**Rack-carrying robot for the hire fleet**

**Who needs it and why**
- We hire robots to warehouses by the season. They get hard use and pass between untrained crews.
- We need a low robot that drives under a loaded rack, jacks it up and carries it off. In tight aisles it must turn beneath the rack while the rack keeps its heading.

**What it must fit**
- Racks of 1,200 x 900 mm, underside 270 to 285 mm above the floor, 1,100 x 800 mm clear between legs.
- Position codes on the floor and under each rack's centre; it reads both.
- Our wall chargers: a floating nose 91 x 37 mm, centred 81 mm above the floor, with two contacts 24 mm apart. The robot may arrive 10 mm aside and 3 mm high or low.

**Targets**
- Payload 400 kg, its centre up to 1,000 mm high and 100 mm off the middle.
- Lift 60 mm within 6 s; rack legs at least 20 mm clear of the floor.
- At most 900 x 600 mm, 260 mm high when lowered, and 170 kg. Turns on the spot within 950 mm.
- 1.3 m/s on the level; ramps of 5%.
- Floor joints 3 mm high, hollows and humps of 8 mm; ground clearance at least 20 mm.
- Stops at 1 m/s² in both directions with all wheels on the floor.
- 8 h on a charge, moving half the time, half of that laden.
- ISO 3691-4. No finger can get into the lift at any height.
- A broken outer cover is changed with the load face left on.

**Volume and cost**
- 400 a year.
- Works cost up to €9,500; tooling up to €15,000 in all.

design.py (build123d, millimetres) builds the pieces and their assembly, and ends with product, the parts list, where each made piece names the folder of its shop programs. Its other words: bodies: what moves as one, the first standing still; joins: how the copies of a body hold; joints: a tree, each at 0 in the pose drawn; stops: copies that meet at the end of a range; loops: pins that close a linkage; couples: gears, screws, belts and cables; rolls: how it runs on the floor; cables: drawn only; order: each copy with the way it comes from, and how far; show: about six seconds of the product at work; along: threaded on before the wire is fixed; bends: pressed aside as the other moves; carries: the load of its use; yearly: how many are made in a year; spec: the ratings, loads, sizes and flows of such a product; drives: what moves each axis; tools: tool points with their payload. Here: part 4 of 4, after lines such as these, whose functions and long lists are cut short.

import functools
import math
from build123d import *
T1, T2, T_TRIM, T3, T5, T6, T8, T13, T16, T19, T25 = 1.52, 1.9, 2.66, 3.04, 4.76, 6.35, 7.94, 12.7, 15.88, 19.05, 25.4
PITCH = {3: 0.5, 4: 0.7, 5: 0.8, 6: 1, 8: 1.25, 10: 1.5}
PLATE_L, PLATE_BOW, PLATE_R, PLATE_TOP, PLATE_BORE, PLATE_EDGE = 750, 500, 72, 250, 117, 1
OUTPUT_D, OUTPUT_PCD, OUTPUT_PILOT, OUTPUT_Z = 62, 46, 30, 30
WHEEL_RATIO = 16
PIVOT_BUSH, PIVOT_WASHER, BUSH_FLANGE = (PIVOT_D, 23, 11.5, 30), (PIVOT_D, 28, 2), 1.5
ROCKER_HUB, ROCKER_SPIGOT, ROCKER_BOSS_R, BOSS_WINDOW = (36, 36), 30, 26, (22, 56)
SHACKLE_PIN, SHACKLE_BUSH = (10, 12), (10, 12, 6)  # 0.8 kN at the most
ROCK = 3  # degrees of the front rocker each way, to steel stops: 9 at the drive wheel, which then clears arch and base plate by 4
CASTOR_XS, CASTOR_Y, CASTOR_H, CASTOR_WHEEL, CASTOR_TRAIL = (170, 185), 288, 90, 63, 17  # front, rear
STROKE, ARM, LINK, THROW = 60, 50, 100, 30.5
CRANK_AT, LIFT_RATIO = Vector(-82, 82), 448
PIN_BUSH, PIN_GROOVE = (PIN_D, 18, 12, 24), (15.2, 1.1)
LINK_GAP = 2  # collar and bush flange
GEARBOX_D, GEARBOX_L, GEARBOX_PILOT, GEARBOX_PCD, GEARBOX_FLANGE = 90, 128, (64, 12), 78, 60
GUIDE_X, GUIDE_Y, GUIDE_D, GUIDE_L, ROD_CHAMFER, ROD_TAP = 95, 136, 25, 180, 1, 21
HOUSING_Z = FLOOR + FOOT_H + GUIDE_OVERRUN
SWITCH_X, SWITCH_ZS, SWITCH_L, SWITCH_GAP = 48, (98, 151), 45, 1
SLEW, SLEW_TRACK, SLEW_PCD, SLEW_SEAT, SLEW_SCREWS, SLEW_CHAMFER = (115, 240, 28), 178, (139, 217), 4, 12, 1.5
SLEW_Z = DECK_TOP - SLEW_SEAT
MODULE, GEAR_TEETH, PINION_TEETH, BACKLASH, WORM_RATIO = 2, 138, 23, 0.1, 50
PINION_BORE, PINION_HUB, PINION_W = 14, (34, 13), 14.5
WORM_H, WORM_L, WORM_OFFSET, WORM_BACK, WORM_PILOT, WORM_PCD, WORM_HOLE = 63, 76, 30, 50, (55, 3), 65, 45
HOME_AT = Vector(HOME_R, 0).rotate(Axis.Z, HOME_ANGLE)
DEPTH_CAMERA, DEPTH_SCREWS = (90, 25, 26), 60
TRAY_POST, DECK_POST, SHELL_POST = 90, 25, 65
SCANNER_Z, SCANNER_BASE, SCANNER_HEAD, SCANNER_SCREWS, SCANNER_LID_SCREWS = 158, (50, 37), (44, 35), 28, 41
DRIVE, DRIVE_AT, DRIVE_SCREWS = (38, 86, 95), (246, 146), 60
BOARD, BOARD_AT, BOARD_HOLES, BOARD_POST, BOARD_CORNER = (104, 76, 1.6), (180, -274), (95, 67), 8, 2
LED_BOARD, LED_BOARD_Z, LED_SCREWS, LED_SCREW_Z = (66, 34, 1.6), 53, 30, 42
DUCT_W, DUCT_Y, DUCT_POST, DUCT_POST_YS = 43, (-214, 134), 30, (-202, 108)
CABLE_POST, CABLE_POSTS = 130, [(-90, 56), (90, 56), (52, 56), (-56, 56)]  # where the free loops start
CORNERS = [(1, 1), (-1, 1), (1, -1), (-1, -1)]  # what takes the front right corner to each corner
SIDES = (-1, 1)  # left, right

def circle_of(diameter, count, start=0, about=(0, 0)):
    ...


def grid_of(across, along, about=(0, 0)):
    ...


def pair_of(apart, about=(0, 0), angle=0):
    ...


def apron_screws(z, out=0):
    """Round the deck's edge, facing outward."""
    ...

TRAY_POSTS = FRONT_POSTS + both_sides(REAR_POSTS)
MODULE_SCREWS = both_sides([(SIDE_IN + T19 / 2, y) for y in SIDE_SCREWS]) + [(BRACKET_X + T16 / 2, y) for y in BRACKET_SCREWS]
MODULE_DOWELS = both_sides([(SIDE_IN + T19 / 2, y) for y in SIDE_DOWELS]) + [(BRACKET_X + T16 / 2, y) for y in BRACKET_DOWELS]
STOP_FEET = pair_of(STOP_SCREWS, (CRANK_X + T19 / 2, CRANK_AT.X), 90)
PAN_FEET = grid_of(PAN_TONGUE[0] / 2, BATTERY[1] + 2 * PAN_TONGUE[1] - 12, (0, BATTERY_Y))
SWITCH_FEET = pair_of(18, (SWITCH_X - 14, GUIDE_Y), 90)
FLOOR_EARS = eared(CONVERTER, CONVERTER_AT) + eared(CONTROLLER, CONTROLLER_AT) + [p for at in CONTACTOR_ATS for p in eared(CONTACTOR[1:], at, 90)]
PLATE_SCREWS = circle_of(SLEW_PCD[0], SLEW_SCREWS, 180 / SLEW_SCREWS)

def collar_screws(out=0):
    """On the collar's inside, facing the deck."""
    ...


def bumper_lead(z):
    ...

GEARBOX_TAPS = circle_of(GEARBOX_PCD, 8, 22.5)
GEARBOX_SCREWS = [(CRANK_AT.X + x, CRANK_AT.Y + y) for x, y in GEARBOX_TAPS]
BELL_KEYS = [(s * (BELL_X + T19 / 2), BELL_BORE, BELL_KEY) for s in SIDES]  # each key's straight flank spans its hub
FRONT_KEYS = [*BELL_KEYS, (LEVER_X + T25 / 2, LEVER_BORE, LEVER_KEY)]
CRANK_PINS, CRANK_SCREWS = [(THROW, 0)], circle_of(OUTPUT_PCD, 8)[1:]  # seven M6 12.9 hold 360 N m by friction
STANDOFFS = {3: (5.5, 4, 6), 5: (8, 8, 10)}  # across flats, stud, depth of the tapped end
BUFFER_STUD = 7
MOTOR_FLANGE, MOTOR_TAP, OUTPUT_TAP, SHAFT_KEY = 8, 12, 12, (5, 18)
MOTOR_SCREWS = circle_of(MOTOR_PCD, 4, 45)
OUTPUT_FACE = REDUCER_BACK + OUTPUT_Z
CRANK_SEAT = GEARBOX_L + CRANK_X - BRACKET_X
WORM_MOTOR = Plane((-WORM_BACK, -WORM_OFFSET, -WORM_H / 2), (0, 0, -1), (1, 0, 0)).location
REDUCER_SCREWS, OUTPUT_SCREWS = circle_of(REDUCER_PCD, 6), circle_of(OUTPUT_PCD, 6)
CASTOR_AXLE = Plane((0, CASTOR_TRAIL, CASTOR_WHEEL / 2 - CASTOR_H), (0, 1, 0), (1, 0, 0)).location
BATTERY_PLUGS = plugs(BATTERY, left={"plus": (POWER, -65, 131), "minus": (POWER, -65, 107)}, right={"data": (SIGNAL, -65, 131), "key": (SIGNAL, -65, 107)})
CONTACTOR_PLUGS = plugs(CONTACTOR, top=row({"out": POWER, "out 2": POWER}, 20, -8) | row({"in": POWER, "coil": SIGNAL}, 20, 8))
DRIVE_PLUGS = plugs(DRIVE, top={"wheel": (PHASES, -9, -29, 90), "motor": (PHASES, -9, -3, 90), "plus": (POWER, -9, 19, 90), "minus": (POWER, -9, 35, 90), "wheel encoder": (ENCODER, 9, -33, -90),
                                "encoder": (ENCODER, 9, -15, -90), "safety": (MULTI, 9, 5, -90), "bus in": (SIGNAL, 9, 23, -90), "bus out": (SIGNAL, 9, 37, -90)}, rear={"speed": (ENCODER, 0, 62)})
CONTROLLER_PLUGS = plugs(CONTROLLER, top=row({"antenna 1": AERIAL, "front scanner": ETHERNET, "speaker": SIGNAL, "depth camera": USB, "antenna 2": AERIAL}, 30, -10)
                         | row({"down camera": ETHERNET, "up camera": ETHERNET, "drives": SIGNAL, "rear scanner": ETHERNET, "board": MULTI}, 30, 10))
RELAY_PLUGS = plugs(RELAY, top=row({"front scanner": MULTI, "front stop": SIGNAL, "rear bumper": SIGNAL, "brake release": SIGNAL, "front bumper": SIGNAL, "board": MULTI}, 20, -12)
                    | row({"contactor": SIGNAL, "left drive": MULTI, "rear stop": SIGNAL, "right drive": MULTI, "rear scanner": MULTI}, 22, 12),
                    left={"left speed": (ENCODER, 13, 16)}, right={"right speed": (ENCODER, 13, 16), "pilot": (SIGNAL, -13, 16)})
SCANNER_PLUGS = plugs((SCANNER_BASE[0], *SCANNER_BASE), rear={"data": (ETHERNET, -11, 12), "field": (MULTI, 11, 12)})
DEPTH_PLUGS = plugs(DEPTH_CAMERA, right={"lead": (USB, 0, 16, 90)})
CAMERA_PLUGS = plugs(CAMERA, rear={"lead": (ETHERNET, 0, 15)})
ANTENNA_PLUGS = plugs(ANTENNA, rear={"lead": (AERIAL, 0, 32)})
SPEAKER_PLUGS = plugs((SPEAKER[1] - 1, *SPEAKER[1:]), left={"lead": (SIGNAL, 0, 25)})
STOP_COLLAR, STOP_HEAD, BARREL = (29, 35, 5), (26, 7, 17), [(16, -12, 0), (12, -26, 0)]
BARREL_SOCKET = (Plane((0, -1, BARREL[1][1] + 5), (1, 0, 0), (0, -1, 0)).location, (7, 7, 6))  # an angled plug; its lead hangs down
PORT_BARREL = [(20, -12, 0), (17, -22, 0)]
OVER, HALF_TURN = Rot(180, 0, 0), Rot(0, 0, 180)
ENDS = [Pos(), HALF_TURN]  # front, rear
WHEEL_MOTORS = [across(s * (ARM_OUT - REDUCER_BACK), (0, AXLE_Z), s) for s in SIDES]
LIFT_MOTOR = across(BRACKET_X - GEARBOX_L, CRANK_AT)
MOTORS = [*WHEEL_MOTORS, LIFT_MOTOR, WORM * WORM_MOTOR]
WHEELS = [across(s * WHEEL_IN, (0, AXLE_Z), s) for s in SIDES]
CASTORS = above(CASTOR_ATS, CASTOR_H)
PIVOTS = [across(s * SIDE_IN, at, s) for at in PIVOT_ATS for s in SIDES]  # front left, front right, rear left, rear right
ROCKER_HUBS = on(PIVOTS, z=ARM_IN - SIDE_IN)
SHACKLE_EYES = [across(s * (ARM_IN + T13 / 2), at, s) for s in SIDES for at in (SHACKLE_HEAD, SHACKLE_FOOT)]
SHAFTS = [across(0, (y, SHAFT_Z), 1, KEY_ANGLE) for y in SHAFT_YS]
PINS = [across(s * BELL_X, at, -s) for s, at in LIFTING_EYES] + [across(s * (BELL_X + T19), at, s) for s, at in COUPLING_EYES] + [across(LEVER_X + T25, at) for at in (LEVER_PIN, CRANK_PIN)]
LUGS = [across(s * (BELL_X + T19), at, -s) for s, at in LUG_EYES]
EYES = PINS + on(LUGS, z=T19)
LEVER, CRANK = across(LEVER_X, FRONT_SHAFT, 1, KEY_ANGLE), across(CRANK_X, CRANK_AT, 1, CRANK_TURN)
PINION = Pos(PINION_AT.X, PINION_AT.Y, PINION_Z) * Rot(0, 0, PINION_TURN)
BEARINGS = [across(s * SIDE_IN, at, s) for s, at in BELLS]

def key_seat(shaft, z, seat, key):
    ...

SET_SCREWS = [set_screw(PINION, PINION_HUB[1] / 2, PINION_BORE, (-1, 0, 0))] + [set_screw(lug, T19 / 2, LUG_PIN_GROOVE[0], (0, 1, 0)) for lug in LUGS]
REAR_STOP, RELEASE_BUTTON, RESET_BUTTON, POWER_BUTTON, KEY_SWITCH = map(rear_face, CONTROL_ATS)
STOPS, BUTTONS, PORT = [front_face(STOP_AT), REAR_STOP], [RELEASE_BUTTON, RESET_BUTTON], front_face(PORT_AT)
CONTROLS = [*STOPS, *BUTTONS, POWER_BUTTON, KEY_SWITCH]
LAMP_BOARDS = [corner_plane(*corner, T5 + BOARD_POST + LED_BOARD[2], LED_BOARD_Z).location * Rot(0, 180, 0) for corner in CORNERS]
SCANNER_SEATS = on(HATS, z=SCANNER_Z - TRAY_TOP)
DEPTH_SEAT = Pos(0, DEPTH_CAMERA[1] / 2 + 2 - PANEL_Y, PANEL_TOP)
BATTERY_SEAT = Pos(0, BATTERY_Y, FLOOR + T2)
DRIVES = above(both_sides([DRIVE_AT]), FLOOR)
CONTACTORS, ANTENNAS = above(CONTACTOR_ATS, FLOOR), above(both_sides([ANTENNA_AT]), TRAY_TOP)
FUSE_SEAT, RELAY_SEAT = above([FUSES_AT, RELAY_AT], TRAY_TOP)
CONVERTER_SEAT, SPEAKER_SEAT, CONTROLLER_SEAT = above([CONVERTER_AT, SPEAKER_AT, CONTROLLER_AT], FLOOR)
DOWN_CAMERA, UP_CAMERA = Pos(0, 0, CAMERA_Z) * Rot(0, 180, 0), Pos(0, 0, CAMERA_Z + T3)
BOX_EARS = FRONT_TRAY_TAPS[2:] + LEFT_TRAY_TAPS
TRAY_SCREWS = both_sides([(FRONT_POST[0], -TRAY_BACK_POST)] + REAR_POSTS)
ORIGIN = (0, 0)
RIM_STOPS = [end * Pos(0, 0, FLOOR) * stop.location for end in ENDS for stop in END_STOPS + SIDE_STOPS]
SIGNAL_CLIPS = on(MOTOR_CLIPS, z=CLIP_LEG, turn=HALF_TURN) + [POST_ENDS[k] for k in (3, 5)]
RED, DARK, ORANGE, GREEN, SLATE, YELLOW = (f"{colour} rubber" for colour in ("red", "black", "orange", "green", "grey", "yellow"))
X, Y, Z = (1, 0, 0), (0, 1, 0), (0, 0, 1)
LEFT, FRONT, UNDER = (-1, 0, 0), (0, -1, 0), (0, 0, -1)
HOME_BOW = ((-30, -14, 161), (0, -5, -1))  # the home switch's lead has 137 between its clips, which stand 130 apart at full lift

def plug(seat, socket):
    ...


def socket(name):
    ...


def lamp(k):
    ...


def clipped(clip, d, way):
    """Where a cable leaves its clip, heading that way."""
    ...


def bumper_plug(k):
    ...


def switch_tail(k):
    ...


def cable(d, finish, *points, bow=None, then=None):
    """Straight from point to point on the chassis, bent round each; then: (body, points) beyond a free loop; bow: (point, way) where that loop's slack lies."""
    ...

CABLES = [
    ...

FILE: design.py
    cable(4, YELLOW, plug(RELAY_SEAT, RELAY_PLUGS["right drive"]), (22, -292, 185), (186, -223, 172), (219, 140, 187), (255, 151, 162), plug(DRIVES[1], DRIVE_PLUGS["safety"])),  # right stop signal, torque-off, brake release and 24 V
    cable(3, YELLOW, plug(RELAY_SEAT, RELAY_PLUGS["contactor"]), (-44, -292, 177), (-115, -287, 178), (-206, -206, 173), (-206, 131, 179), (-154, 194, 101), plug(CONTACTORS[0], CONTACTOR_PLUGS["coil"])),  # main coil
    cable(4, YELLOW, plug(STOPS[0], BARREL_SOCKET), (-83, -357, 60), (-120, -378, 78), (-30, -316, 205), plug(RELAY_SEAT, RELAY_PLUGS["front stop"])),  # front stop button
    cable(3, YELLOW, bumper_plug(0), (128, -358, 40), (47, -351, 146), (30, -316, 199), plug(RELAY_SEAT, RELAY_PLUGS["front bumper"])),  # front bumper
    cable(5, YELLOW, plug(SCANNER_SEATS[0], SCANNER_PLUGS["field"]), (-142, -252, 170), (-50, -316, 191), plug(RELAY_SEAT, RELAY_PLUGS["front scanner"])),  # front scanner's field outputs, field choice and 24 V
    cable(4, SLATE, plug(SCANNER_SEATS[0], SCANNER_PLUGS["data"]), (-172, -251, 170), (-30, -258, 161), plug(CONTROLLER_SEAT, CONTROLLER_PLUGS["front scanner"])),  # front scanner's data
    cable(4, YELLOW, plug(STOPS[1], BARREL_SOCKET), (76, 356, 58), (99, 364, 62), (144, 357, 131), (210, 172, 161), (217, 122, 170), (207, -41, 177), (190, -232, 188), (0, -292, 185), plug(RELAY_SEAT, RELAY_PLUGS["rear stop"])),  # rear stop button
    cable(3, YELLOW, bumper_plug(1), (-129, 359, 40), (-135, 325, 66), (-133, 226, 81), (-201, 171, 188), (-209, -214, 188), (-10, -316, 179), plug(RELAY_SEAT, RELAY_PLUGS["rear bumper"])),  # rear bumper
    cable(5, YELLOW, plug(SCANNER_SEATS[1], SCANNER_PLUGS["field"]), (158, 267, 170), (198, 78, 180), (189, -234, 180), (44, -292, 188), plug(RELAY_SEAT, RELAY_PLUGS["rear scanner"])),  # rear scanner's field outputs, field choice and 24 V
    cable(4, SLATE, plug(SCANNER_SEATS[1], SCANNER_PLUGS["data"]), (171, 249, 170), (187, 194, 170), (187, -235, 185), (30, -238, 160), plug(CONTROLLER_SEAT, CONTROLLER_PLUGS["rear scanner"])),  # rear scanner's data
    cable(3, YELLOW, plug(RELEASE_BUTTON, BARREL_SOCKET), (38, 356, 59), (79, 363, 75), (144, 345, 141), (194, 123, 188), (199, -232, 188), (10, -316, 179), plug(RELAY_SEAT, RELAY_PLUGS["brake release"])),  # brake release
    cable(3, SLATE, plug(RESET_BUTTON, BARREL_SOCKET), (0, 356, 61), (35, 361, 70), (143, 351, 135), (204, 155, 187), (204, -200, 183), (168, -254, 163), (163, -249, 147), socket("reset button")),  # reset button
    cable(4, SLATE, plug(CONTROLLER_SEAT, CONTROLLER_PLUGS["drives"]), (0, -238, 173), (-124, -235, 183), (-186, -225, 187), (-196, 11, 187), (-196, 134, 180), (-237, 169, 153), plug(DRIVES[0], DRIVE_PLUGS["bus in"])),  # CAN
    cable(4, SLATE, plug(DRIVES[0], DRIVE_PLUGS["bus out"]), (-237, 183, 163), (-19, 167, 109), (150, 173, 127), (255, 169, 165), plug(DRIVES[1], DRIVE_PLUGS["bus in"])),  # CAN on
    cable(3, SLATE, plug(DRIVES[1], DRIVE_PLUGS["bus out"]), (255, 183, 153), (200, 200, 166), plug(BATTERY_SEAT, BATTERY_PLUGS["data"])),  # battery's board
    cable(3, SLATE, socket("dock contactor"), (197, -249, 156), (141, -239, 155), (53, -290, 85), plug(CONTACTORS[1], CONTACTOR_PLUGS["coil"])),  # dock coil
    cable(3, DARK, plug(ANTENNAS[0], ANTENNA_PLUGS["lead"]), (-92, -304, 158), (-60, -258, 153), plug(CONTROLLER_SEAT, CONTROLLER_PLUGS["antenna 1"])),  # antenna 1
    cable(3, DARK, plug(ANTENNAS[1], ANTENNA_PLUGS["lead"]), (92, -304, 158), (60, -258, 153), plug(CONTROLLER_SEAT, CONTROLLER_PLUGS["antenna 2"])),  # antenna 2
    cable(4, SLATE, plug(DEPTH_SEAT, DEPTH_PLUGS["lead"]), (97, -364, 130), (56, -303, 171), (30, -258, 168), plug(CONTROLLER_SEAT, CONTROLLER_PLUGS["depth camera"])),  # depth camera
    cable(4, SLATE, plug(DOWN_CAMERA, CAMERA_PLUGS["lead"]), (0, 69, 119), (-35, 26, 36), (-59, -58, 36), (-79, -221, 36), (-90, -244, 159), (-60, -238, 164), plug(CONTROLLER_SEAT, CONTROLLER_PLUGS["down camera"])),  # floor camera
    cable(4, SLATE, plug(UP_CAMERA, CAMERA_PLUGS["lead"]), (0, 58, 152), (25, 58, 140), (77, -128, 149), (75, -243, 142), (-14, -243, 162), (-30, -238, 161), plug(CONTROLLER_SEAT, CONTROLLER_PLUGS["up camera"])),  # rack camera
    cable(4, SLATE, socket("home switch"), (180, -249, 160), (87, -244, 144), (66, -75, 140), (-1, 78, 144), (-45, 76, 167), clipped(SIGNAL_CLIPS[4], 4, FRONT), bow=HOME_BOW, then=("deck", [clipped(SIGNAL_CLIPS[5], 4, (1, 1, 0)), (HOME_AT.X, HOME_AT.Y, 153), switch_tail(2)])),  # home switch
    cable(3, SLATE, switch_tail(0), (2, 136, 98), (34, 86, 134), (42, -53, 134), (76, -120, 136), (75, -205, 136), (163, -299, 156), socket("low switch")),  # low switch
    cable(3, SLATE, switch_tail(1), (-33, 136, 151), (72, 178, 135), (183, 159, 144), (209, 145, 168), (180, -299, 168), socket("high switch")),  # high switch
    cable(3, DARK, lamp(0), (228, -291, 64), (244, -304, 135), (214, -299, 174), socket("front right lamp")),  # front right lamp
    cable(3, DARK, lamp(1), (-233, -293, 64), (-233, -289, 77), (-237, -313, 129), (-107, -280, 129), (118, -277, 137), (146, -299, 167), socket("front left lamp")),  # front left lamp
    cable(3, DARK, lamp(2), (237, 295, 64), (232, 289, 69), (242, 262, 80), (218, 126, 175), (214, -249, 167), socket("rear right lamp")),  # rear right lamp
    cable(3, DARK, lamp(3), (-237, 295, 64), (-231, 289, 70), (-259, 248, 104), (-206, 137, 171), (-195, -227, 182), (139, -253, 160), (146, -249, 148), socket("rear left lamp")),  # rear left lamp
    cable(3, DARK, plug(SPEAKER_SEAT, SPEAKER_PLUGS["lead"]), (-25, -180, 58), (-25, -226, 70), (-43, -226, 124), (-43, -237, 150), (0, -258, 150), plug(CONTROLLER_SEAT, CONTROLLER_PLUGS["speaker"])),  # speaker
]


# ---------------------------------------------------------------- product


def copies(name, first=1, last=None):
    return [f"{name}-{k}" for k in range(first, (last or first) + 1)]


def nth(k, *names):
    return [f"{name}-{k}" for name in names]


def share(name, k, count):
    """The k-th set of so many copies."""
    return copies(name, (k - 1) * count + 1, k * count)


def made(folder, material, finish, **more):
    return {"folder": folder, "material": material, "finish": finish, **more}


def unit(name, grams, material="steel", finish="zinc steel", threads=()):
    return {"bought": name, "grams": grams, "material": material, "finish": finish, **({"threads": list(threads)} if threads else {})}


def thread(d, start, end, points=(ORIGIN,), male=False, pitch=None, place=Pos()):
    at = lambda x, y, z: tuple((place * Pos(x, y, z)).position)
    return [{"male": male, "d": d, "pitch": pitch or PITCH[d], "from": at(x, y, start), "to": at(x, y, end)} for x, y in points]


def standoff(d, length):
    flats, stud, depth = STANDOFFS[d]
    return unit(f"hexagon pillar M{d} x {length} with a stud of {stud}, {flats} across flats, brass", round(0.0066 * flats**2 * length, 1), "brass", "brass", thread(d, 0, -stud, male=True) + thread(d, length, length - depth))


def bush(size, grams):
    return unit("flanged composite bush {} x {} x {}, flange {}".format(*size), grams, "mild steel strip with sintered bronze and PTFE lining", "tin-plated steel")


MILD, STRONG, SHEET, C45, ALLOY = "mild steel S235", "structural steel S355", "steel DC01", "steel C45", "alloy steel 42CrMo4"
FRAME, BLACK, GREY, ZINC, OXIDE, BOX = "#2b2b2d paint", "#18181a paint", "#6a7277 paint", "zinc steel", "blackened steel", "#202226 plastic"
MOTOR = "servo motor 48 V 400 W, 1.27 N m, 3000 rpm, 60 flange, with 24 V holding brake and 17-bit safety encoder with sin/cos tracks"
HUB_REDUCER = f"planetary hub reducer {WHEEL_RATIO}:1, 60 N m, sealed, with taper roller output bearings"
LIFT_GEARBOX = f"planetary gearbox {LIFT_RATIO}:1, three stages, size 90, 160 N m, 256 N m peak, with output flange on taper roller bearings for 7.5 kN"
WORM_GEARBOX = f"worm gearbox {WORM_RATIO}:1, size 30, 15 N m at 3000 rpm, 30 N m peak, with friction torque limiter set to 29 N m and plug-in shaft {PINION_BORE}"
CASTOR = "twin-wheel plate castor 63, polyurethane, 250 kg as standard, with the fork rounded to 10 about its axle"
SLEWING = "bolted crossed roller bearing 115 x 240 x 28, static 135 kN"
STOP = "emergency stop button 16 mm, 26 mm head, twist release, 2 NC"
SPRINGY = {"flexible": True}
MOTOR_TAPS = thread(5, 0, MOTOR_TAP, MOTOR_SCREWS)
PANEL_THREAD = thread(16, 0, BARREL[0][1], male=True, pitch=1)

PIECES = {
    "Base plate": made("base_plate", MILD, FRAME),
    "Skirt": made("skirt", MILD, FRAME),
    "Wheel arch": made("wheel_arch", MILD, FRAME),
    "Rim stop": made("rim_stop", MILD, FRAME),
    "Left side plate": made("left_side_plate", MILD, OXIDE),
    "Right side plate": made("right_side_plate", MILD, OXIDE),
    "Gearbox bracket": made("gearbox_bracket", MILD, OXIDE),
    "Front shaft": made("front_shaft", ALLOY, OXIDE),
    "Rear shaft": made("rear_shaft", ALLOY, OXIDE),
    "Bell crank": made("bell_crank", STRONG, OXIDE),
    "Lever": made("lever", ALLOY, OXIDE),
    "Crank": made("crank", STRONG, OXIDE),
    "Crank stop": made("crank_stop", STRONG, OXIDE),
    "Link pin": made("link_pin", ALLOY, OXIDE),
    "Lifting link": made("lifting_link", STRONG, OXIDE),
    "Coupling link": made("coupling_link", STRONG, OXIDE),
    "Push rod": made("push_rod", STRONG, OXIDE),
    "Deck lug": made("deck_lug", STRONG, OXIDE),
    "Lug pin": made("lug_pin", ALLOY, OXIDE),
    "Rocker arm": made("rocker_arm", STRONG, FRAME),
    "Castor pad": made("castor_pad", STRONG, FRAME),
    "Rear arm": made("rear_arm", STRONG, FRAME),
    "Rear pad": made("rear_pad", STRONG, FRAME),
    "Shackle": made("shackle", STRONG, OXIDE),
    "Rocker stop": made("rocker_stop", STRONG, OXIDE),
    "Rocker hub": made("rocker_hub", STRONG, FRAME),
    "Pivot pin": made("pivot_pin", ALLOY, OXIDE),
    "Wheel hub": made("wheel_hub", "aluminium 6061-T6", "#0d4f9e paint"),
    "Tyre": made("tyre", "rubber NR", "#2e2e30 rubber"),
    "Wheel cap": made("wheel_cap", "aluminium 5052-H32", "#333336 paint"),
    "Guide foot": made("guide_foot", C45, OXIDE),
    "Guide rod": made("guide_rod", "hardened shaft steel", "ground steel"),
    "Guide housing": made("guide_housing", "aluminium 6061-T6", "aluminium"),
    "Switch bracket": made("switch_bracket", SHEET, ZINC),
    "Lift deck": made("lift_deck", MILD, BLACK, threads=thread(8, T13, 0, [tuple(HOME_AT)[:2]], pitch=1)),
    "Deck apron": made("deck_apron", "aluminium 5052-H32", BLACK),
    "Pinion": made("pinion", ALLOY, OXIDE),
    "Ring gear": made("ring_gear", C45, OXIDE),
    "Gear guard": made("gear_guard", SHEET, BLACK),
    "Camera floor": made("camera_floor", MILD, BLACK),
    "Camera tube": made("camera_tube", MILD, BLACK),
    "Well window": made("well_window", "acrylic", "clear"),
    "Camera bracket": made("camera_bracket", SHEET, BLACK),
    "Load plate": made("load_plate", STRONG, FRAME),
    "Mat": made("mat", "rubber NBR", "#353535 rubber"),
    "Trim ring half": made("trim_ring_half", "aluminium 5052-H32", "#4a7fe0 paint"),
    "Front panel": made("front_panel", SHEET, BLACK),
    "Rear panel": made("rear_panel", SHEET, BLACK),
    "Charging socket": made("charging_socket", "acetal (POM)", "black plastic"),
    "Charging contact": made("charging_contact", "brass C360", "nickel"),
    "Battery tray": made("battery_tray", SHEET, ZINC),
    "Battery pad": made("battery_pad", "foam", "black rubber"),
    "Battery strap": made("battery_strap", SHEET, ZINC),
    "Front tray": made("front_tray", SHEET, ZINC),
    "Left tray": made("left_tray", SHEET, ZINC),
    "Right tray": made("right_tray", SHEET, ZINC),
    "Left duct": made("left_duct", SHEET, ZINC),
    "Right duct": made("right_duct", SHEET, ZINC),
    "Scanner bracket": made("scanner_bracket", SHEET, BLACK),
    "Distribution board": made("distribution_board", "FR4", "green plastic"),
    "Lamp board": made("lamp_board", "FR4", "white plastic"),
    "Front shell": made("front_shell", "ABS", GREY),
    "Rear shell": made("rear_shell", "ABS", GREY),
    "Collar": made("collar", "ABS", "black plastic"),
    "Fascia": made("fascia", "resin", GREY),
    "Camera window": made("camera_window", "acrylic", "clear"),
    "Right lens": made("right_lens", "acrylic", "#10f0f5 plastic"),
    "Left lens": made("left_lens", "acrylic", "#10f0f5 plastic"),

    "Motor stator": unit(MOTOR, 900, finish=BLACK),
    "Motor rotor": unit(MOTOR, 330, finish="ground steel"),
    "Motor brake": unit(MOTOR, 400, finish=BLACK),
    "Motor encoder": unit(MOTOR, 90, "aluminium", BOX),
    "Hub reducer case": unit(HUB_REDUCER, 1900, threads=MOTOR_TAPS),
    "Hub reducer input": unit(HUB_REDUCER, 130),
    "Hub reducer output": unit(HUB_REDUCER, 870, threads=thread(6, OUTPUT_FACE, OUTPUT_FACE - OUTPUT_TAP, OUTPUT_SCREWS)),
    "Lift gearbox case": unit(LIFT_GEARBOX, 3500, threads=MOTOR_TAPS + thread(6, GEARBOX_L, GEARBOX_L - OUTPUT_TAP, GEARBOX_TAPS)),
    "Lift gearbox input": unit(LIFT_GEARBOX, 130),
    "Lift gearbox output": unit(LIFT_GEARBOX, 1250, threads=thread(6, CRANK_SEAT, CRANK_SEAT - OUTPUT_TAP, circle_of(OUTPUT_PCD, 8))),
    "Worm gearbox case": unit(WORM_GEARBOX, 950, "aluminium", "aluminium", thread(5, 0, MOTOR_TAP, MOTOR_SCREWS, place=WORM_MOTOR) + thread(6, 0, -OUTPUT_TAP, circle_of(WORM_PCD, 4, 45))),
    "Worm gearbox input": unit(WORM_GEARBOX, 200),
    "Worm gearbox output": unit(WORM_GEARBOX, 520),
    "Castor plate": unit(CASTOR, 380),
    "Castor fork": unit(CASTOR, 355),
    "Castor wheels": unit(CASTOR, 340, "polyurethane", "#2e2e30 plastic"),
    "Slewing outer ring": unit(SLEWING, 3971, "bearing steel", "ground steel"),
    "Slewing inner ring": unit(SLEWING, 2829, "bearing steel", OXIDE, thread(8, SLEW[2], 0, PLATE_SCREWS)),
    "Bearing outer ring": {"bought": "BEARING 6205"},
    "Bearing inner ring": {"bought": "BEARING 6205"},

    "Guide bush": unit("plain linear bush 25 x 40 x 59, aluminium with PTFE liner, static 30 kN", 115, "aluminium", "aluminium"),
    "Link bush": bush(PIN_BUSH, 6.3),
    "Pivot bush": bush(PIVOT_BUSH, 12),
    "Shackle bush": unit("wrapped composite bush {} x {} x {}".format(*SHACKLE_BUSH), 1.5, "mild steel strip with sintered bronze and PTFE lining", "tin-plated steel"),
    "Shackle pin": unit("hardened dowel pin ISO 8734 {} m6 x {}".format(*SHACKLE_PIN), 7.3, "bearing steel", "ground steel"),
    "Pivot washer": unit("support washer DIN 988 S 20 x 28 x 2", 4.7, "spring steel", OXIDE),
    "Pin circlip": unit("shaft circlip DIN 471 16 x 1, groove 15.2 x 1.1", 0.76, "spring steel", OXIDE) | SPRINGY,
    "Pivot circlip": unit("shaft circlip DIN 471 20 x 1.2, groove 19 x 1.3", 1.3, "spring steel", OXIDE) | SPRINGY,
    "Bore circlip": unit("bore circlip DIN 472 40 x 1.75, groove 42.5 x 1.85", 5, "spring steel", OXIDE) | SPRINGY,
    "Bell crank key": unit("parallel key DIN6885 A 10 x 8 x 28, steel C45", 16, C45, "steel"),
    "Lever key": unit("parallel key DIN6885 A 10 x 8 x 36, steel C45", 21, C45, "steel"),
    "Buffer": unit("rubber buffer 15 x 8 M4, one stud", 4, "rubber", "black rubber", thread(4, 0, -BUFFER_STUD, male=True)),
    "Bumper": unit("safety edge 15 x 8, switching, 4 mm overtravel, 24 V, self-adhesive, with moulded-on M8 connector", 90, "rubber", "#303032 rubber"),
    "Motor clip": unit("cushioned cable clip for 6 mm, 12 wide, one M5 screw", 5.1),
    "Signal clip": unit("cushioned cable clip for 4 mm, 12 wide, one M5 screw", 4.4),
    "Stop washer": unit("large or penny washer ISO7093 M10, 30 x 2.5, zinc steel", 12),

    "Battery": unit("battery pack lithium iron phosphate 51.2 V 20 Ah, 60 A, with protection board, thermistor and key-switched cut-off", 10500, "steel", "#27508f paint"),
    "Fuse block": unit("fuse block 58 V: 50 A main, 30 A dock, 20 A port, 10 A converter, with minus bar", 110, "PA6", BOX),
    "Contactor": unit("DC contactor 60 V 80 A, 24 V coil, with precharge", 120, "PA6", BOX),
    "Port contactor": unit("DC contactor, two poles, 60 V 30 A, 24 V coil with interlock loop", 120, "PA6", BOX),
    "Converter": unit("DC-DC converter 48 V to 24 V 10 A, with remote on and off", 300, "aluminium", "aluminium"),
    "Servo drive": unit("two-axis servo drive 48 V, 2 x 12 A, 36 A peak, CANopen, safe stop 1, safe torque off, brake outputs, sin/cos loop-through", 550, "aluminium", BLACK, thread(5, 0, 10, pair_of(DRIVE_SCREWS, angle=90))),
    "Controller": unit("navigation controller 24 V 18 W, with Wi-Fi, CAN, Ethernet and audio", 600, "aluminium", "aluminium"),
    "Safety relay": unit("programmable safety relay 24 V, two channels, 12 inputs, 2 sin/cos inputs for safe speed, direction and standstill, 12 outputs", 260, "PA6", "#e8c21a plastic"),
    "Antenna": unit("Wi-Fi antenna 2.4 and 5 GHz", 15, "ABS", BOX),
    "Speaker": unit("loudspeaker 52 x 52, 8 ohm, 5 W", 105, finish=OXIDE),
    "Scanner": unit("safety laser scanner 270 degrees, field 3 m, 16 field sets chosen by wire, two safe outputs, 24 V 3 W, Ethernet", 170, "PC", "#0e0e10 plastic", thread(4, 0, 8, grid_of(SCANNER_SCREWS, SCANNER_SCREWS))),
    "Depth camera": unit("depth camera 5 V 2 W, USB", 75, "aluminium", "#55585c paint", thread(4, 0, 8, pair_of(DEPTH_SCREWS))),
    "Rack camera": unit("code camera with ring light 24 V 3 W, Ethernet, looks up", 90, "aluminium", BLACK),
    "Floor camera": unit("code camera with ring light 24 V 3 W, Ethernet, looks down", 90, "aluminium", BLACK),
    "Proximity switch": unit("inductive proximity switch M8 x 1, flush, 2 mm on all metals, 24 V PNP", 14, "brass", "nickel", thread(8, 0, -SWITCH_L, male=True, pitch=1)),
    "Stop button body": unit(STOP, 14, "PA6", "#f2c200 plastic", PANEL_THREAD),
    "Stop button head": unit(STOP, 7, "PA6", "#e8413c plastic"),
    "Push button": unit("panel push button 16 mm, momentary, 2 NO, 24 V 3 A", 16, "stainless steel", "stainless steel", PANEL_THREAD),
    "Power button": unit("panel push button 16 mm, latching, 60 V 1 A", 16, "stainless steel", "stainless steel", PANEL_THREAD),
    "Key switch": unit("panel key switch 16 mm, two poles, 60 V 1 A, key comes out when off", 22, "zinc", "chrome", PANEL_THREAD),
    "Button nut": unit("panel nut M16 x 1", 3, "brass", "nickel", thread(16, 0, 3, pitch=1)),
    "Charging port": unit("panel connector M20, two poles of 60 V 25 A and four pilot poles that mate last, with cap", 22, "PA6", "#0e0e10 plastic", thread(20, 0, PORT_BARREL[0][1], male=True, pitch=1)),
    "Ring terminal": unit("ring terminal M6, 6 mm2", 3, "copper", "tin"),
    "Port nut": unit("panel nut M20 x 1", 5, "brass", "nickel", thread(20, 0, 3, pitch=1)),
    "Cable post": standoff(5, CABLE_POST),
    "Deck post": standoff(5, DECK_POST),
    "Duct post": standoff(5, DUCT_POST),
    "Tray post": standoff(5, TRAY_POST),
    "Shell post": standoff(5, SHELL_POST),
    "Board post": standoff(3, BOARD_POST),

    # Screws are 8.8, the crank, gearbox and reducer screws 12.9. Every thread in metal gets medium threadlocker.
    **{name: {"bought": size} for size, names in {
        "ISO2338 8x16": ["Dowel"], "ISO4026 M6x10": ["Set screw"], "ISO4035 M8x1": ["Switch nut"], "ISO4035 M6": ["Stud nut"], "ISO4032 M6": ["Contact nut"], "ISO4032 M4": ["Camera nut"], "ISO4035 M5": ["Post nut"],
        "ISO4762 M3x5": ["Unit screw"], "ISO4762 M3x8": ["Speaker screw"], "ISO4762 M4x6": ["Strap screw"],
        "ISO4762 M4x8": ["Guard screw", "Panel screw", "Base screw", "Scanner screw"], "ISO4762 M4x10": ["Tube screw"], "ISO4762 M4x12": ["Camera screw"],
        "ISO4762 M5x10": ["Home screw", "Tray screw", "Clip screw"], "ISO4762 M5x16": ["Motor screw", "Housing screw"], "ISO4762 M6x16": ["Hub screw", "Foot screw"],
        "ISO4762 M6x20": ["Reducer screw"], "ISO4762 M6x22": ["Worm gearbox screw", "Crank screw"], "ISO4762 M6x25": ["Gearbox screw"],
        "ISO4762 M8x14": ["Castor screw"], "ISO4762 M8x30": ["Slewing screw"],
        "ISO7380 M3x6": ["Apron screw", "Collar screw", "Board screw"], "ISO7380 M4x8": ["Depth camera screw"], "ISO7380 M5x10": ["Duct screw"], "ISO7380 M10x20": ["Stop screw"],
        "ISO10642 M5x16": ["Drive screw"], "ISO10642 M5x20": ["Socket screw"], "ISO10642 M6x25": ["Lug screw"], "ISO10642 M8x20": ["Module screw", "Rocker stop screw"], "ISO10642 M8x45": ["Plate screw"],
        "ISO10642 M3x8": ["Trim screw"], "ISO10642 M4x12": ["Bracket screw"], "ISO10642 M8x30": ["Rod screw"],
    }.items() for name in names},
    "Cap screw": {"bought": "ISO10642 M4x12", "finish": OXIDE},
    "Shell screw": {"bought": "ISO7380 M5x10", "finish": "stainless steel"},
}

HANDS, CORNER_NAMES = ["left", "right"], ["front left", "front right", "rear left", "rear right"]
LIFTING_PIN, COUPLING_PIN, LUG_PIN, LEVER_PIN_NO, CRANK_PIN_NO = 0, 4, 10, 9, 10  # add the corner's number to the first three


def motor(k):
    return nth(k, "Motor stator", "Motor brake", "Motor encoder")


def pinned(*numbers):
    return [copy for k in numbers for copy in nth(k, "Link pin", "Pin circlip")]


def bushed(link_copy, *numbers):
    return [link_copy] + [f"Link bush-{k}" for k in numbers]


def on_shaft(*corners):
    return [copy for k in corners for copy in nth(k, "Bell crank", "Bell crank key", "Bearing inner ring") + pinned(LIFTING_PIN + k, COUPLING_PIN + k)]


BODIES = {
    "chassis": ["Base plate-1"],
    **{f"{hand} rocker": nth(k, "Rocker arm", "Castor pad", "Rocker hub", "Hub reducer case", "Castor plate") + motor(k) + [f"Shackle pin-{2 * k - 1}"]
       + share("Pivot bush", k, 2) + share("Motor screw", k, 4) + share("Reducer screw", k, 6) + share("Castor screw", k, 4) for k, hand in enumerate(HANDS, 1)},
    **{f"{hand} rear rocker": nth(k, "Rear arm", "Rear pad") + nth(k + 2, "Rocker hub", "Castor plate") + [f"Shackle pin-{2 * k}"] + share("Pivot bush", k + 2, 2) + share("Castor screw", k + 2, 4) for k, hand in enumerate(HANDS, 1)},
    **{f"{hand} shackle": nth(k, "Shackle") + share("Shackle bush", k, 2) for k, hand in enumerate(HANDS, 1)},
    **{f"{hand} wheel": nth(k, "Wheel hub", "Tyre", "Wheel cap", "Hub reducer output") + share("Hub screw", k, 6) + share("Cap screw", k, 4) for k, hand in enumerate(HANDS, 1)},
    **{f"{hand} rotor": nth(k, "Motor rotor", "Hub reducer input") for k, hand in enumerate(HANDS, 1)},
    **{f"{corner} fork": nth(k, "Castor fork") for k, corner in enumerate(CORNER_NAMES, 1)},
    **{f"{corner} castor": nth(k, "Castor wheels") for k, corner in enumerate(CORNER_NAMES, 1)},
    "lift rotor": ["Motor rotor-3", "Lift gearbox input-1"],
    "crank": ["Crank-1", "Lift gearbox output-1", *copies("Crank screw", 1, len(CRANK_SCREWS)), *pinned(CRANK_PIN_NO)],
    "push rod": bushed("Push rod-1", LEVER_PIN_NO, CRANK_PIN_NO),
    "front shaft": ["Front shaft-1", "Lever-1", "Lever key-1", *pinned(LEVER_PIN_NO), *on_shaft(1, 2)],
    "rear shaft": ["Rear shaft-1", *on_shaft(3, 4)],
    **{f"{hand} coupling link": bushed(f"Coupling link-{k}", COUPLING_PIN + k, COUPLING_PIN + k + 2) for k, hand in enumerate(HANDS, 1)},
    **{f"{corner} link": bushed(f"Lifting link-{k}", LIFTING_PIN + k, LUG_PIN + k) for k, corner in enumerate(CORNER_NAMES, 1)},
    "deck": nth(1, "Lift deck", "Deck apron", "Worm gearbox case", "Slewing outer ring", "Gear guard", "Camera floor", "Camera tube", "Well window") + motor(4) + share("Motor screw", 4, 4)
    + ["Proximity switch-3", "Switch nut-5", "Motor clip-4"] + copies("Set screw", 2, 5) + [copy for k in (4, 6) for copy in nth(k, "Signal clip", "Clip screw")]
    + [copy for name, count in {"Deck lug": 4, "Lug pin": 4, "Lug screw": 8, "Apron screw": 8, "Guide housing": 2, "Guide bush": 2, "Bore circlip": 2, "Housing screw": 8, "Worm gearbox screw": 4,
                                "Slewing screw": SLEW_SCREWS, "Guard screw": 2, "Tube screw": 3, "Deck post": 2}.items() for copy in copies(name, 1, count)],
    "turn rotor": ["Motor rotor-4", "Worm gearbox input-1"],
    "pinion": ["Pinion-1", "Worm gearbox output-1", "Set screw-1"],
    "plate": nth(1, "Load plate", "Mat", "Ring gear", "Home screw", "Slewing inner ring") + copies("Plate screw", 1, SLEW_SCREWS) + copies("Trim ring half", 1, 2) + copies("Trim screw", 1, 2),
}

PIN_SEATS = copies("Bell crank", 1, 4) * 2 + ["Lever-1", "Crank-1"]
BUSH_SEATS = copies("Lifting link", 1, 4) + copies("Coupling link", 1, 2) * 2 + ["Push rod-1"] * 2 + copies("Lifting link", 1, 4)
SHAFT_SEATS = ["Front shaft-1"] * 2 + ["Rear shaft-1"] * 2
SHELLS = ["Front shell-1", "Rear shell-1"]
SIDE_PLATES = ["Left side plate-1", "Right side plate-1"]

JOINS = [
    *[[copy, "Base plate-1", "weld"] for name in ("Skirt", "Wheel arch") for copy in copies(name, 1, 2)],
    *[[copy, "Base plate-1", "weld"] for copy in copies("Rim stop", 1, len(RIM_STOPS))],
    *[nth(k, name, "Rocker arm") + ["weld"] for name in ("Castor pad", "Rocker hub") for k in (1, 2)],
    *[[copy, f"Rear arm-{k}", "weld"] for k in (1, 2) for copy in (f"Rear pad-{k}", f"Rocker hub-{k + 2}")],
    ["Camera tube-1", "Camera floor-1", "weld"],
    *[[dowel, "Base plate-1", "press"] for dowel in copies("Dowel", 1, len(MODULE_DOWELS))],
    *[[f"Link pin-{k}", seat, "press"] for k, seat in enumerate(PIN_SEATS, 1)],
    *[[f"Link bush-{k}", seat, "press"] for k, seat in enumerate(BUSH_SEATS, 1)],
    *[[f"{name}-{k}", seat, "press"] for name in ("Bell crank", "Bearing inner ring") for k, seat in enumerate(SHAFT_SEATS, 1)], ["Lever-1", "Front shaft-1", "press"],
    *[[f"Pivot pin-{k}", seat, "press"] for k, seat in enumerate(SIDE_PLATES * 2, 1)],
    *[[copy, f"Rocker hub-{k}", "press"] for k in range(1, 5) for copy in share("Pivot bush", k, 2)],
    *[[copy, f"Shackle-{k}", "press"] for k in (1, 2) for copy in share("Shackle bush", k, 2)],
    *[[pin, arm, "press"] for k in (1, 2) for pin, arm in zip(share("Shackle pin", k, 2), nth(k, "Rocker arm", "Rear arm"))],
    *[nth(k, "Signal clip", "Clip screw") + ["clamp"] for k in range(1, 5)],  # the upper clips, under their screws' heads
    *[nth(k, *pair) + [how] for k in (1, 2) for *pair, how in (("Tyre", "Wheel hub", "overmould"), ("Bumper", "Skirt", "glue"))],
    *[[lens, shell, "glue"] for k, shell in enumerate(SHELLS, 1) for lens in nth(k, "Right lens", "Left lens")],
    ["Fascia-1", "Front shell-1", "glue"], ["Well window-1", "Camera floor-1", "glue"],
    ["Camera window-1", "Fascia-1", "glue"], ["Mat-1", "Load plate-1", "glue"], *[[pad, "Battery strap-1", "glue"] for pad in copies("Battery pad", 1, 2)],
]


def hinge(name, parent, place, axis=X, moves=None, **more):
    return {"name": name, "type": "hinge", "on": parent, "moves": moves or name, "at": tuple(place.position), "axis": axis, **more}


def eye(first, second, k):
    return {"between": [first, second], "at": tuple((EYES[k - 1] * Pos(0, 0, LINK_GAP + T13 / 2)).position), "axis": X}


SHAFT_OF, ROCKERS, REAR_ROCKERS = ["front shaft"] * 2 + ["rear shaft"] * 2, [f"{hand} rocker" for hand in HANDS], [f"{hand} rear rocker" for hand in HANDS]
JOINTS = [
    *[hinge(rocker, "chassis", place * Pos(0, 0, ROCKER_HUB[1] / 2), range=[-ROCK, ROCK], holds_by="load") for rocker, place in zip(ROCKERS, ROCKER_HUBS)],  # the floor under a side's three wheels sets it
    *[hinge(rocker, "chassis", place * Pos(0, 0, ROCKER_HUB[1] / 2)) for rocker, place in zip(REAR_ROCKERS, ROCKER_HUBS[2:])],
    *[hinge(f"{hand} shackle", rocker, place) for hand, rocker, place in zip(HANDS, ROCKERS, SHACKLE_EYES[::2])],
    *[hinge(f"{hand} wheel", rocker, place) for hand, rocker, place in zip(HANDS, ROCKERS, WHEELS)],
    *[hinge(f"{hand} rotor", rocker, place) for hand, rocker, place in zip(HANDS, ROCKERS, WHEEL_MOTORS)],
    *[hinge(f"{corner} fork", parent, place, Z) for corner, parent, place in zip(CORNER_NAMES, ROCKERS + REAR_ROCKERS, CASTORS)],
    *[hinge(f"{corner} castor", f"{corner} fork", place * CASTOR_AXLE) for corner, place in zip(CORNER_NAMES, CASTORS)],
    {"name": "lift", "type": "slide", "on": "chassis", "moves": "deck", "at": (GUIDE_X, GUIDE_Y, HOUSING_Z), "axis": Z, "range": [0, STROKE]},
    hinge("lift rotor", "chassis", LIFT_MOTOR),
    hinge("crank", "chassis", CRANK),
    hinge("push rod", "crank", PINS[CRANK_PIN_NO - 1]),
    hinge("front shaft", "chassis", SHAFTS[0]),
    hinge("rear shaft", "chassis", SHAFTS[1]),
    *[hinge(f"{hand} coupling link", "front shaft", PINS[COUPLING_PIN + k]) for k, hand in enumerate(HANDS)],
    *[hinge(f"{corner} link", SHAFT_OF[k], PINS[LIFTING_PIN + k]) for k, corner in enumerate(CORNER_NAMES)],
    hinge("plate", "deck", Pos(0, 0, SLEW_Z), Z),
    hinge("pinion", "deck", PINION, Z),
    hinge("turn rotor", "deck", MOTORS[3]),
]

LOOPS = [
    *[{"between": [f"{hand} shackle", rocker], "at": tuple(place.position), "axis": X} for hand, rocker, place in zip(HANDS, REAR_ROCKERS, SHACKLE_EYES[1::2])],
    eye("push rod", "front shaft", LEVER_PIN_NO),
    *[eye(f"{hand} coupling link", "rear shaft", COUPLING_PIN + 2 + k) for k, hand in enumerate(HANDS, 1)],
    *[eye(f"{corner} link", "deck", LUG_PIN + k) for k, corner in enumerate(CORNER_NAMES, 1)],
]

COUPLES = [
    *[{"follows": f"{hand} rotor", "drive": f"{hand} wheel", "ratio": WHEEL_RATIO, "between": nth(k, "Hub reducer input", "Hub reducer output"), "unit": True} for k, hand in enumerate(HANDS, 1)],
    {"follows": "lift rotor", "drive": "crank", "ratio": LIFT_RATIO, "between": nth(1, "Lift gearbox input", "Lift gearbox output"), "unit": True},
    {"follows": "pinion", "drive": "plate", "ratio": -GEAR_TEETH / PINION_TEETH, "between": ["Pinion-1", "Ring gear-1"]},
    {"follows": "turn rotor", "drive": "pinion", "ratio": WORM_RATIO, "between": nth(1, "Worm gearbox input", "Worm gearbox output"), "unit": True},
]


def put(what, way=None, travel=60):
    """way: a direction, or a place whose z axis gives it."""
    way = tuple(Plane(way).z_dir) if isinstance(way, Location) else way
    return {"put": [what] if isinstance(what, str) else what, **({"from": way, "travel": travel} if way else {})}


def led(what, *path):
    """Brought in by several straight moves, listed from its place outward."""
    return put(what) | {"path": [tuple(move) for move in path]}


def group(name, *steps):
    return {"group": name, "steps": list(steps)}


def fitted(name, way, travel, *steps):
    """Built aside, then put in."""
    return [group(name, *steps), put(f"@{name}", way, travel)]


def gearmotor(k, reducer):
    behind = MOTORS[k - 1] * OVER
    return [put(nth(1, *(f"{reducer} {part}" for part in ("case", "input", "output")))), put(motor(k) + nth(k, "Motor rotor"), behind, 40), put(share("Motor screw", k, 4), behind, 140)]


def link_on(link_copy, pins, way):
    name = link_copy.lower().replace("-", " ")
    return fitted(name, way, 30, put(link_copy), put([f"Link bush-{k}" for k in pins], PINS[pins[0] - 1] * OVER, 20))


def clip_on(*pins):
    return put([f"Pin circlip-{k}" for k in pins], PINS[pins[0] - 1], 10)


def corner_on(k):
    out, inner = BEARINGS[k - 1], BEARINGS[k - 1] * OVER
    return [
        put(f"Bell crank key-{k}", key_seat(SHAFTS[0], *BELL_KEYS[0]), 20),
        *fitted(f"{CORNER_NAMES[k - 1]} bell crank", out, 90,
                put(f"Bell crank-{k}"), put(f"Link pin-{LIFTING_PIN + k}", inner, 25), put(f"Link pin-{COUPLING_PIN + k}", out, 25),
                *link_on(f"Lifting link-{k}", [LIFTING_PIN + k, LUG_PIN + k], inner), clip_on(LIFTING_PIN + k)),
        put(nth(k, "Bearing outer ring", "Bearing inner ring"), out, 25),
    ]


def rocker_built(k, arm, pad, pad_way):
    """The hub is reamed after welding, square to the arm."""
    out, (inner_bush, outer_bush) = PIVOTS[k - 1], share("Pivot bush", k, 2)
    return [put(arm), put(pad, pad_way, 10), put(f"Rocker hub-{k}", out, 20), put(inner_bush, out * OVER, 15), put(outer_bush, out, 15)]


def side_on(k):
    """A side plate. Its two rockers are shackled on the bench and go onto their pins together."""
    out, hand, (head_pin, foot_pin) = PIVOTS[k - 1], HANDS[k - 1], share("Shackle pin", k, 2)
    both = lambda name: [f"{name}-{k}", f"{name}-{k + 2}"]
    return fitted(f"{hand} side", out, 40,
                  put(SIDE_PLATES[k - 1]), put(both("Pivot pin"), out * OVER, 70),
                  *fitted(f"{hand} rockers", out, 60,
                          *rocker_built(k, f"Rocker arm-{k}", f"Castor pad-{k}", out * OVER),
                          *fitted(f"{hand} shackle", Y, 30, put(f"Shackle-{k}"), put(share("Shackle bush", k, 2), out * OVER, 10)), put(head_pin, out, 15),
                          *fitted(f"{hand} rear rocker", (0, 1, -1), 50, *rocker_built(k + 2, f"Rear arm-{k}", f"Rear pad-{k}", Y)), put(foot_pin, out, 15)),
                  put(both("Pivot washer"), out, 10), put(both("Pivot circlip"), out, 10),
                  put(share("Duct post", k, 2) + [f"Rocker stop-{k}"], Z, 15), put(share("Rocker stop screw", k, 2), Z, 25))


def shell_on(k, *inserts):
    return [group(f"shell {k}", put(SHELLS[k - 1]), *inserts, put(nth(k, "Right lens", "Left lens"), UNDER, 30)), led(f"@shell {k}", (0, 0, 42), (0, 420 * SIDES[k - 1], 0))]


def wheel_on(k):
    out, hand, inward = WHEELS[k - 1], HANDS[k - 1], Vector(X) * -SIDES[k - 1]
    return [
        put(nth(k, "Hub reducer case", "Hub reducer input", "Hub reducer output"), out, 120), put(share("Reducer screw", k, 6), out, 70),
        led(motor(k) + nth(k, "Motor rotor"), inward * 35, (0, 0, 120)), led(share("Motor screw", k, 4), inward * 150, (0, 0, 120)),
        *fitted(f"{hand} wheel", out, 60, put(f"Wheel hub-{k}"), put(f"Tyre-{k}", out, 50)),
        put(share("Hub screw", k, 6), out, 40),
        put(f"Wheel cap-{k}", out, 15), put(share("Cap screw", k, 4), out, 20),
    ]


def lamp_on(k):
    board, (sx, sy), pair = Plane(LAMP_BOARDS[k - 1]).offset(-30), CORNERS[k - 1], (2 * k + 3, 2 * k + 4)
    way = board.z_dir * -30, Vector(sx * CASTOR_XS[sy < 0], -sy * CASTOR_Y, LED_BOARD_Z) - board.origin, (0, 0, -80)  # up through the castor's opening
    return [led(what, *way) for what in (copies("Board post", *pair), f"Lamp board-{k}", copies("Board screw", *pair))]


def scanner_on(k):
    return fitted(f"scanner {k}", Z, 120, put(f"Scanner bracket-{k}"), put(f"Scanner-{k}", Z, 10), put(share("Scanner screw", k, 4), UNDER, 45))


ORDER = [
    put("Base plate-1"), put(copies("Wheel arch", 1, 2), Z, 80), put("Skirt-1", FRONT, 330), put("Skirt-2", Y, 330), put(copies("Rim stop", 1, len(RIM_STOPS)), Z, 40),
    *[put(f"Bumper-{k}", end * bumper_lead(0) * OVER, 160) for k, end in enumerate(ENDS, 1)], *[step for k in range(1, 5) for step in lamp_on(k)],
    put(copies("Dowel", 1, len(MODULE_DOWELS)) + copies("Buffer", 1, 4) + nth(1, "Crank stop", "Speaker"), Z), put(copies("Speaker screw", 1, 4), Z, 150),
    *[step for k in (1, 2) for step in fitted(f"guide {k}", Z, 160, put(f"Guide foot-{k}"), put(f"Guide rod-{k}", Z), put(f"Rod screw-{k}", UNDER, 40))],
    put(copies("Foot screw", 1, 6), Z, 200),

    *fitted("lift", Z, 200,
            put("Front shaft-1"), put("Lever key-1", key_seat(SHAFTS[0], *FRONT_KEYS[-1]), 15),
            *fitted("lever", X, 130, put("Lever-1"), put(f"Link pin-{LEVER_PIN_NO}", X, 25)),
            *link_on("Push rod-1", [LEVER_PIN_NO, CRANK_PIN_NO], X), clip_on(LEVER_PIN_NO),
            *fitted("lift drive", LEFT, 60,
                    put("Gearbox bracket-1"), *fitted("lift gearmotor", LEFT, 60, *gearmotor(3, "Lift gearbox")), put(copies("Gearbox screw", 1, len(GEARBOX_SCREWS)), X, 60),
                    *fitted("crank", X, 40, put("Crank-1"), put(f"Link pin-{CRANK_PIN_NO}", X, 25)), put(copies("Crank screw", 1, len(CRANK_SCREWS)), X, 40)),
            clip_on(CRANK_PIN_NO), *corner_on(1), *corner_on(2),
            *link_on("Coupling link-1", [COUPLING_PIN + 1, COUPLING_PIN + 3], LEFT), clip_on(COUPLING_PIN + 1),
            *fitted("rear shaft", X, 60, put("Rear shaft-1"), *corner_on(3), *corner_on(4)), clip_on(COUPLING_PIN + 3),
            *link_on("Coupling link-2", [COUPLING_PIN + 2, COUPLING_PIN + 4], X), clip_on(COUPLING_PIN + 2, COUPLING_PIN + 4),
            *side_on(1), *side_on(2)),
    put(copies("Module screw", 1, len(MODULE_SCREWS + STOP_FEET)), UNDER, 30),

    *wheel_on(1), *wheel_on(2),
    group("code cameras", put("Camera bracket-1"), put("Rack camera-1", Z, 10), put("Floor camera-1", UNDER, 10), put(copies("Camera screw", 1, 2), Z, 40), put(copies("Camera nut", 1, 2), UNDER, 40)),
    led("@code cameras", (0, 0, 30), (0, -24, 0), (0, 0, 120)), put(copies("Bracket screw", 1, 2), UNDER, 20),
    *[put(nth(k, "Castor plate", "Castor fork", "Castor wheels"), UNDER, 80) for k in range(1, 5)], put(copies("Castor screw", 1, 16), UNDER, 100),

    *fitted("lift switches", Z, 150, put("Switch bracket-1"), put(copies("Proximity switch", 1, 2), LEFT, 30), put(["Switch nut-1", "Switch nut-3"], X, 25), put(["Switch nut-2", "Switch nut-4"], LEFT, 35)),
    put(nth(1, "Converter", "Controller", "Battery tray", "Port contactor") + copies("Contactor", 1, 2), Z, 150),
    put(copies("Base screw", 1, len(SWITCH_FEET + FLOOR_EARS + PAN_FEET)) + copies("Cable post", 1, 4), Z, 150),
    put(copies("Motor clip", 1, 3) + ["Signal clip-5"], Z), put(copies("Signal clip", 1, 3), Z), put(copies("Clip screw", 1, 3) + ["Clip screw-5"], Z),
    *fitted("deck", Z, 150,
            put("Lift deck-1"), put(copies("Deck lug", 1, 4), UNDER, 10), put(copies("Lug screw", 1, 8), Z, 40),
            *[step for k in (1, 2) for step in fitted(f"housing {k}", UNDER, 15, put(f"Guide housing-{k}"), put(f"Guide bush-{k}", UNDER, 70), put(f"Bore circlip-{k}", UNDER, 15))],
            put(copies("Housing screw", 1, 8), UNDER, 110),
            *fitted("turn gearmotor", UNDER, 65, *gearmotor(4, "Worm gearbox")), put(copies("Worm gearbox screw", 1, 4), Z),
            *fitted("camera well", UNDER, 65, put("Camera floor-1"), put("Camera tube-1", Z, 10), put("Well window-1", Z)),
            put(copies("Tube screw", 1, 3), UNDER, 20), put("Proximity switch-3", UNDER, 50), put("Switch nut-5", UNDER, 20), put(copies("Deck post", 1, 2), UNDER, 15),
            put(["Motor clip-4", "Signal clip-6"], UNDER), put("Signal clip-4", UNDER), put(["Clip screw-4", "Clip screw-6"], UNDER)),
    *[put(f"Lug pin-{k}", lug * OVER, 45) for k, lug in enumerate(LUGS, 1)],  # the sides are still open, so each link is swung to its lug in plain sight
    put(copies("Set screw", 2, 5) + copies("Stop washer", 1, 2), Z, 40), put(copies("Stop screw", 1, 2), Z, 30),
    put("Deck apron-1", Z), *[put(f"Apron screw-{k}", at.location, 10) for k, at in enumerate(apron_screws(0), 1)],
    put(nth(1, "Slewing outer ring", "Slewing inner ring"), Z), put(copies("Slewing screw", 1, SLEW_SCREWS), Z),
    *fitted("ring gear", Z, 30, put("Ring gear-1"), put("Home screw-1", UNDER, 15)), put("Pinion-1", Z, 40), put("Set screw-1", SET_SCREWS[0], 15), put("Gear guard-1", Z), put(copies("Guard screw", 1, 2), Z),

    *fitted("socket", Z, 90, put("Charging socket-1"), put(copies("Charging contact", 1, 2), FRONT), *[put(copies(name, 1, 2), Y, 20) for name in ("Stud nut", "Ring terminal", "Contact nut")]),
    put(copies("Socket screw", 1, 2), UNDER, 30),
    *fitted("front panel", Z, 100,
            put("Front panel-1"), put(nth(1, "Stop button body", "Stop button head"), FRONT, 35), put("Charging port-1", FRONT, 30), put(["Button nut-1", "Port nut-1"], Y, 35),
            put("Depth camera-1", Z, 10), put(copies("Depth camera screw", 1, 2), UNDER, 20)),
    put(copies("Servo drive", 1, 2), Z, 150), put(copies("Drive screw", 1, 4), UNDER, 25),
    put("Battery-1", Z, 200),
    *fitted("rear panel", Z, 100,
            put("Rear panel-1"), put(nth(2, "Stop button body", "Stop button head"), Y, 35), put(copies("Push button", 1, 2) + nth(1, "Power button", "Key switch"), Y, 35), put(copies("Button nut", 2, len(CONTROLS)), FRONT, 35)),
    put(copies("Panel screw", 1, 4), Z, 100),
    put(copies("Tray post", 1, len(TRAY_POSTS)), Z, 100), put("Front tray-1", Z, 80),
    *[step for k, hand in enumerate(HANDS, 1) for step in fitted(f"{hand} tray", Z, 80, put(f"{hand.title()} tray-1"), put(f"Shell post-{k + 2}", Z, 15), put(f"Post nut-{k}", UNDER, 15))],
    put(copies("Tray screw", 1, len(TRAY_SCREWS)) + copies("Shell post", 1, 2) + copies("Board post", 1, 4), Z, 80),
    *fitted("strap", Z, 70, put("Battery strap-1"), put(copies("Battery pad", 1, 2), UNDER, 70)), put(copies("Strap screw", 1, 4), Z, 70),
    put(nth(1, "Safety relay", "Fuse block", "Distribution board") + copies("Antenna", 1, 2), Z, 80),
    *scanner_on(1), *scanner_on(2), put(copies("Unit screw", 1, len(BOX_EARS) + 4) + copies("Board screw", 1, 4), Z, 120),
    *fitted("collar", Z, 90, put("Collar-1"), put("Left duct-1", LEFT, 10), put("Right duct-1", X, 10), *[put(f"Collar screw-{k}", place, 10) for k, place in enumerate(collar_screws(), 1)]),
    put(copies("Duct screw", 1, 4), Z, 40),

    put("Load plate-1", Z, 20), put(copies("Plate screw", 1, SLEW_SCREWS), Z), put("Mat-1", Z, 10), put(copies("Trim ring half", 1, 2), Z, 10), put(copies("Trim screw", 1, 2), Z, 15),
    *shell_on(1, put("Fascia-1", Y, 40), put("Camera window-1", FRONT, 30)), *shell_on(2),
    put(copies("Shell screw", 1, 4), Z, 20),  # with the plate turned across, all four lie open
]

PAYLOAD = 400
product = {
    "name": "Low-profile jacking mobile robot with turning plate, 400 kg",
    "yearly": 400,
    "pieces": PIECES,
    "bodies": BODIES,
    "joins": JOINS,
    "joints": JOINTS,
    "loops": LOOPS,
    "couples": COUPLES,
    "stops": [
        *[{"joint": "lift", "at": end, "between": ["Crank-1", "Crank stop-1"]} for end in (0, STROKE)],
        *[{"joint": rocker, "at": ROCK, "between": nth(k, "Rocker arm", "Rocker stop")} for k, rocker in enumerate(ROCKERS, 1)],
        *[{"joint": rocker, "at": -ROCK, "between": [f"Rear arm-{k}", "Base plate-1"]} for k, rocker in enumerate(ROCKERS, 1)],
    ],
    "bends": [[buffer, arm] for k in (1, 2) for buffer, arm in zip(share("Buffer", k, 2), nth(k, "Rocker arm", "Rear arm"))],
    "drives": [  # the gearboxes limit lift and plate, and the servo drives' current limits are set to these peaks
        *[{"joint": f"{hand} wheel", "by": nth(k, "Motor stator", "Motor rotor"), "rated": 19, "peak": 57, "speed": 1040, "brake": True} for k, hand in enumerate(HANDS, 1)],
        {"joint": "lift", "by": nth(3, "Motor stator", "Motor rotor"), "rated": 4700, "peak": 7000, "speed": 13, "brake": True},  # at mid-stroke, the worst place: 160 and 240 N m at the crank; toward the ends the limit falls with the push rod's lever arm
        {"joint": "plate", "by": nth(4, "Motor stator", "Motor rotor"), "rated": 85, "peak": 160, "speed": 60, "brake": True},
    ],
    "tools": [{"on": "Mat-1", "at": (0, 0, PLATE_TOP), "payload_kg": PAYLOAD}],
    "carries": [{"on": ["Mat-1"], "newtons": round(9.81 * PAYLOAD)}],
    "rolls": {"along": FRONT, "wheels": [[f"{hand} wheel", f"Tyre-{k}"] for k, hand in enumerate(HANDS, 1)] + [[f"{corner} castor", f"Castor wheels-{k}"] for k, corner in enumerate(CORNER_NAMES, 1)]},
    "cables": CABLES,
    "order": ORDER,
    "show": [
        {"move": {"roll": 400}, "seconds": 1.2},
        {"move": {"lift": STROKE}, "seconds": 1.2},
        {"move": {"plate": 180}, "seconds": 1.8},
        {"move": {"roll": 0}, "seconds": 1.2},
        {"move": {"lift": 0}, "seconds": 1},
    ],
    "spec": {"size": [545, 816, 250], "grams": 149000, "volts": 51.2, "run_hours": 8},
}
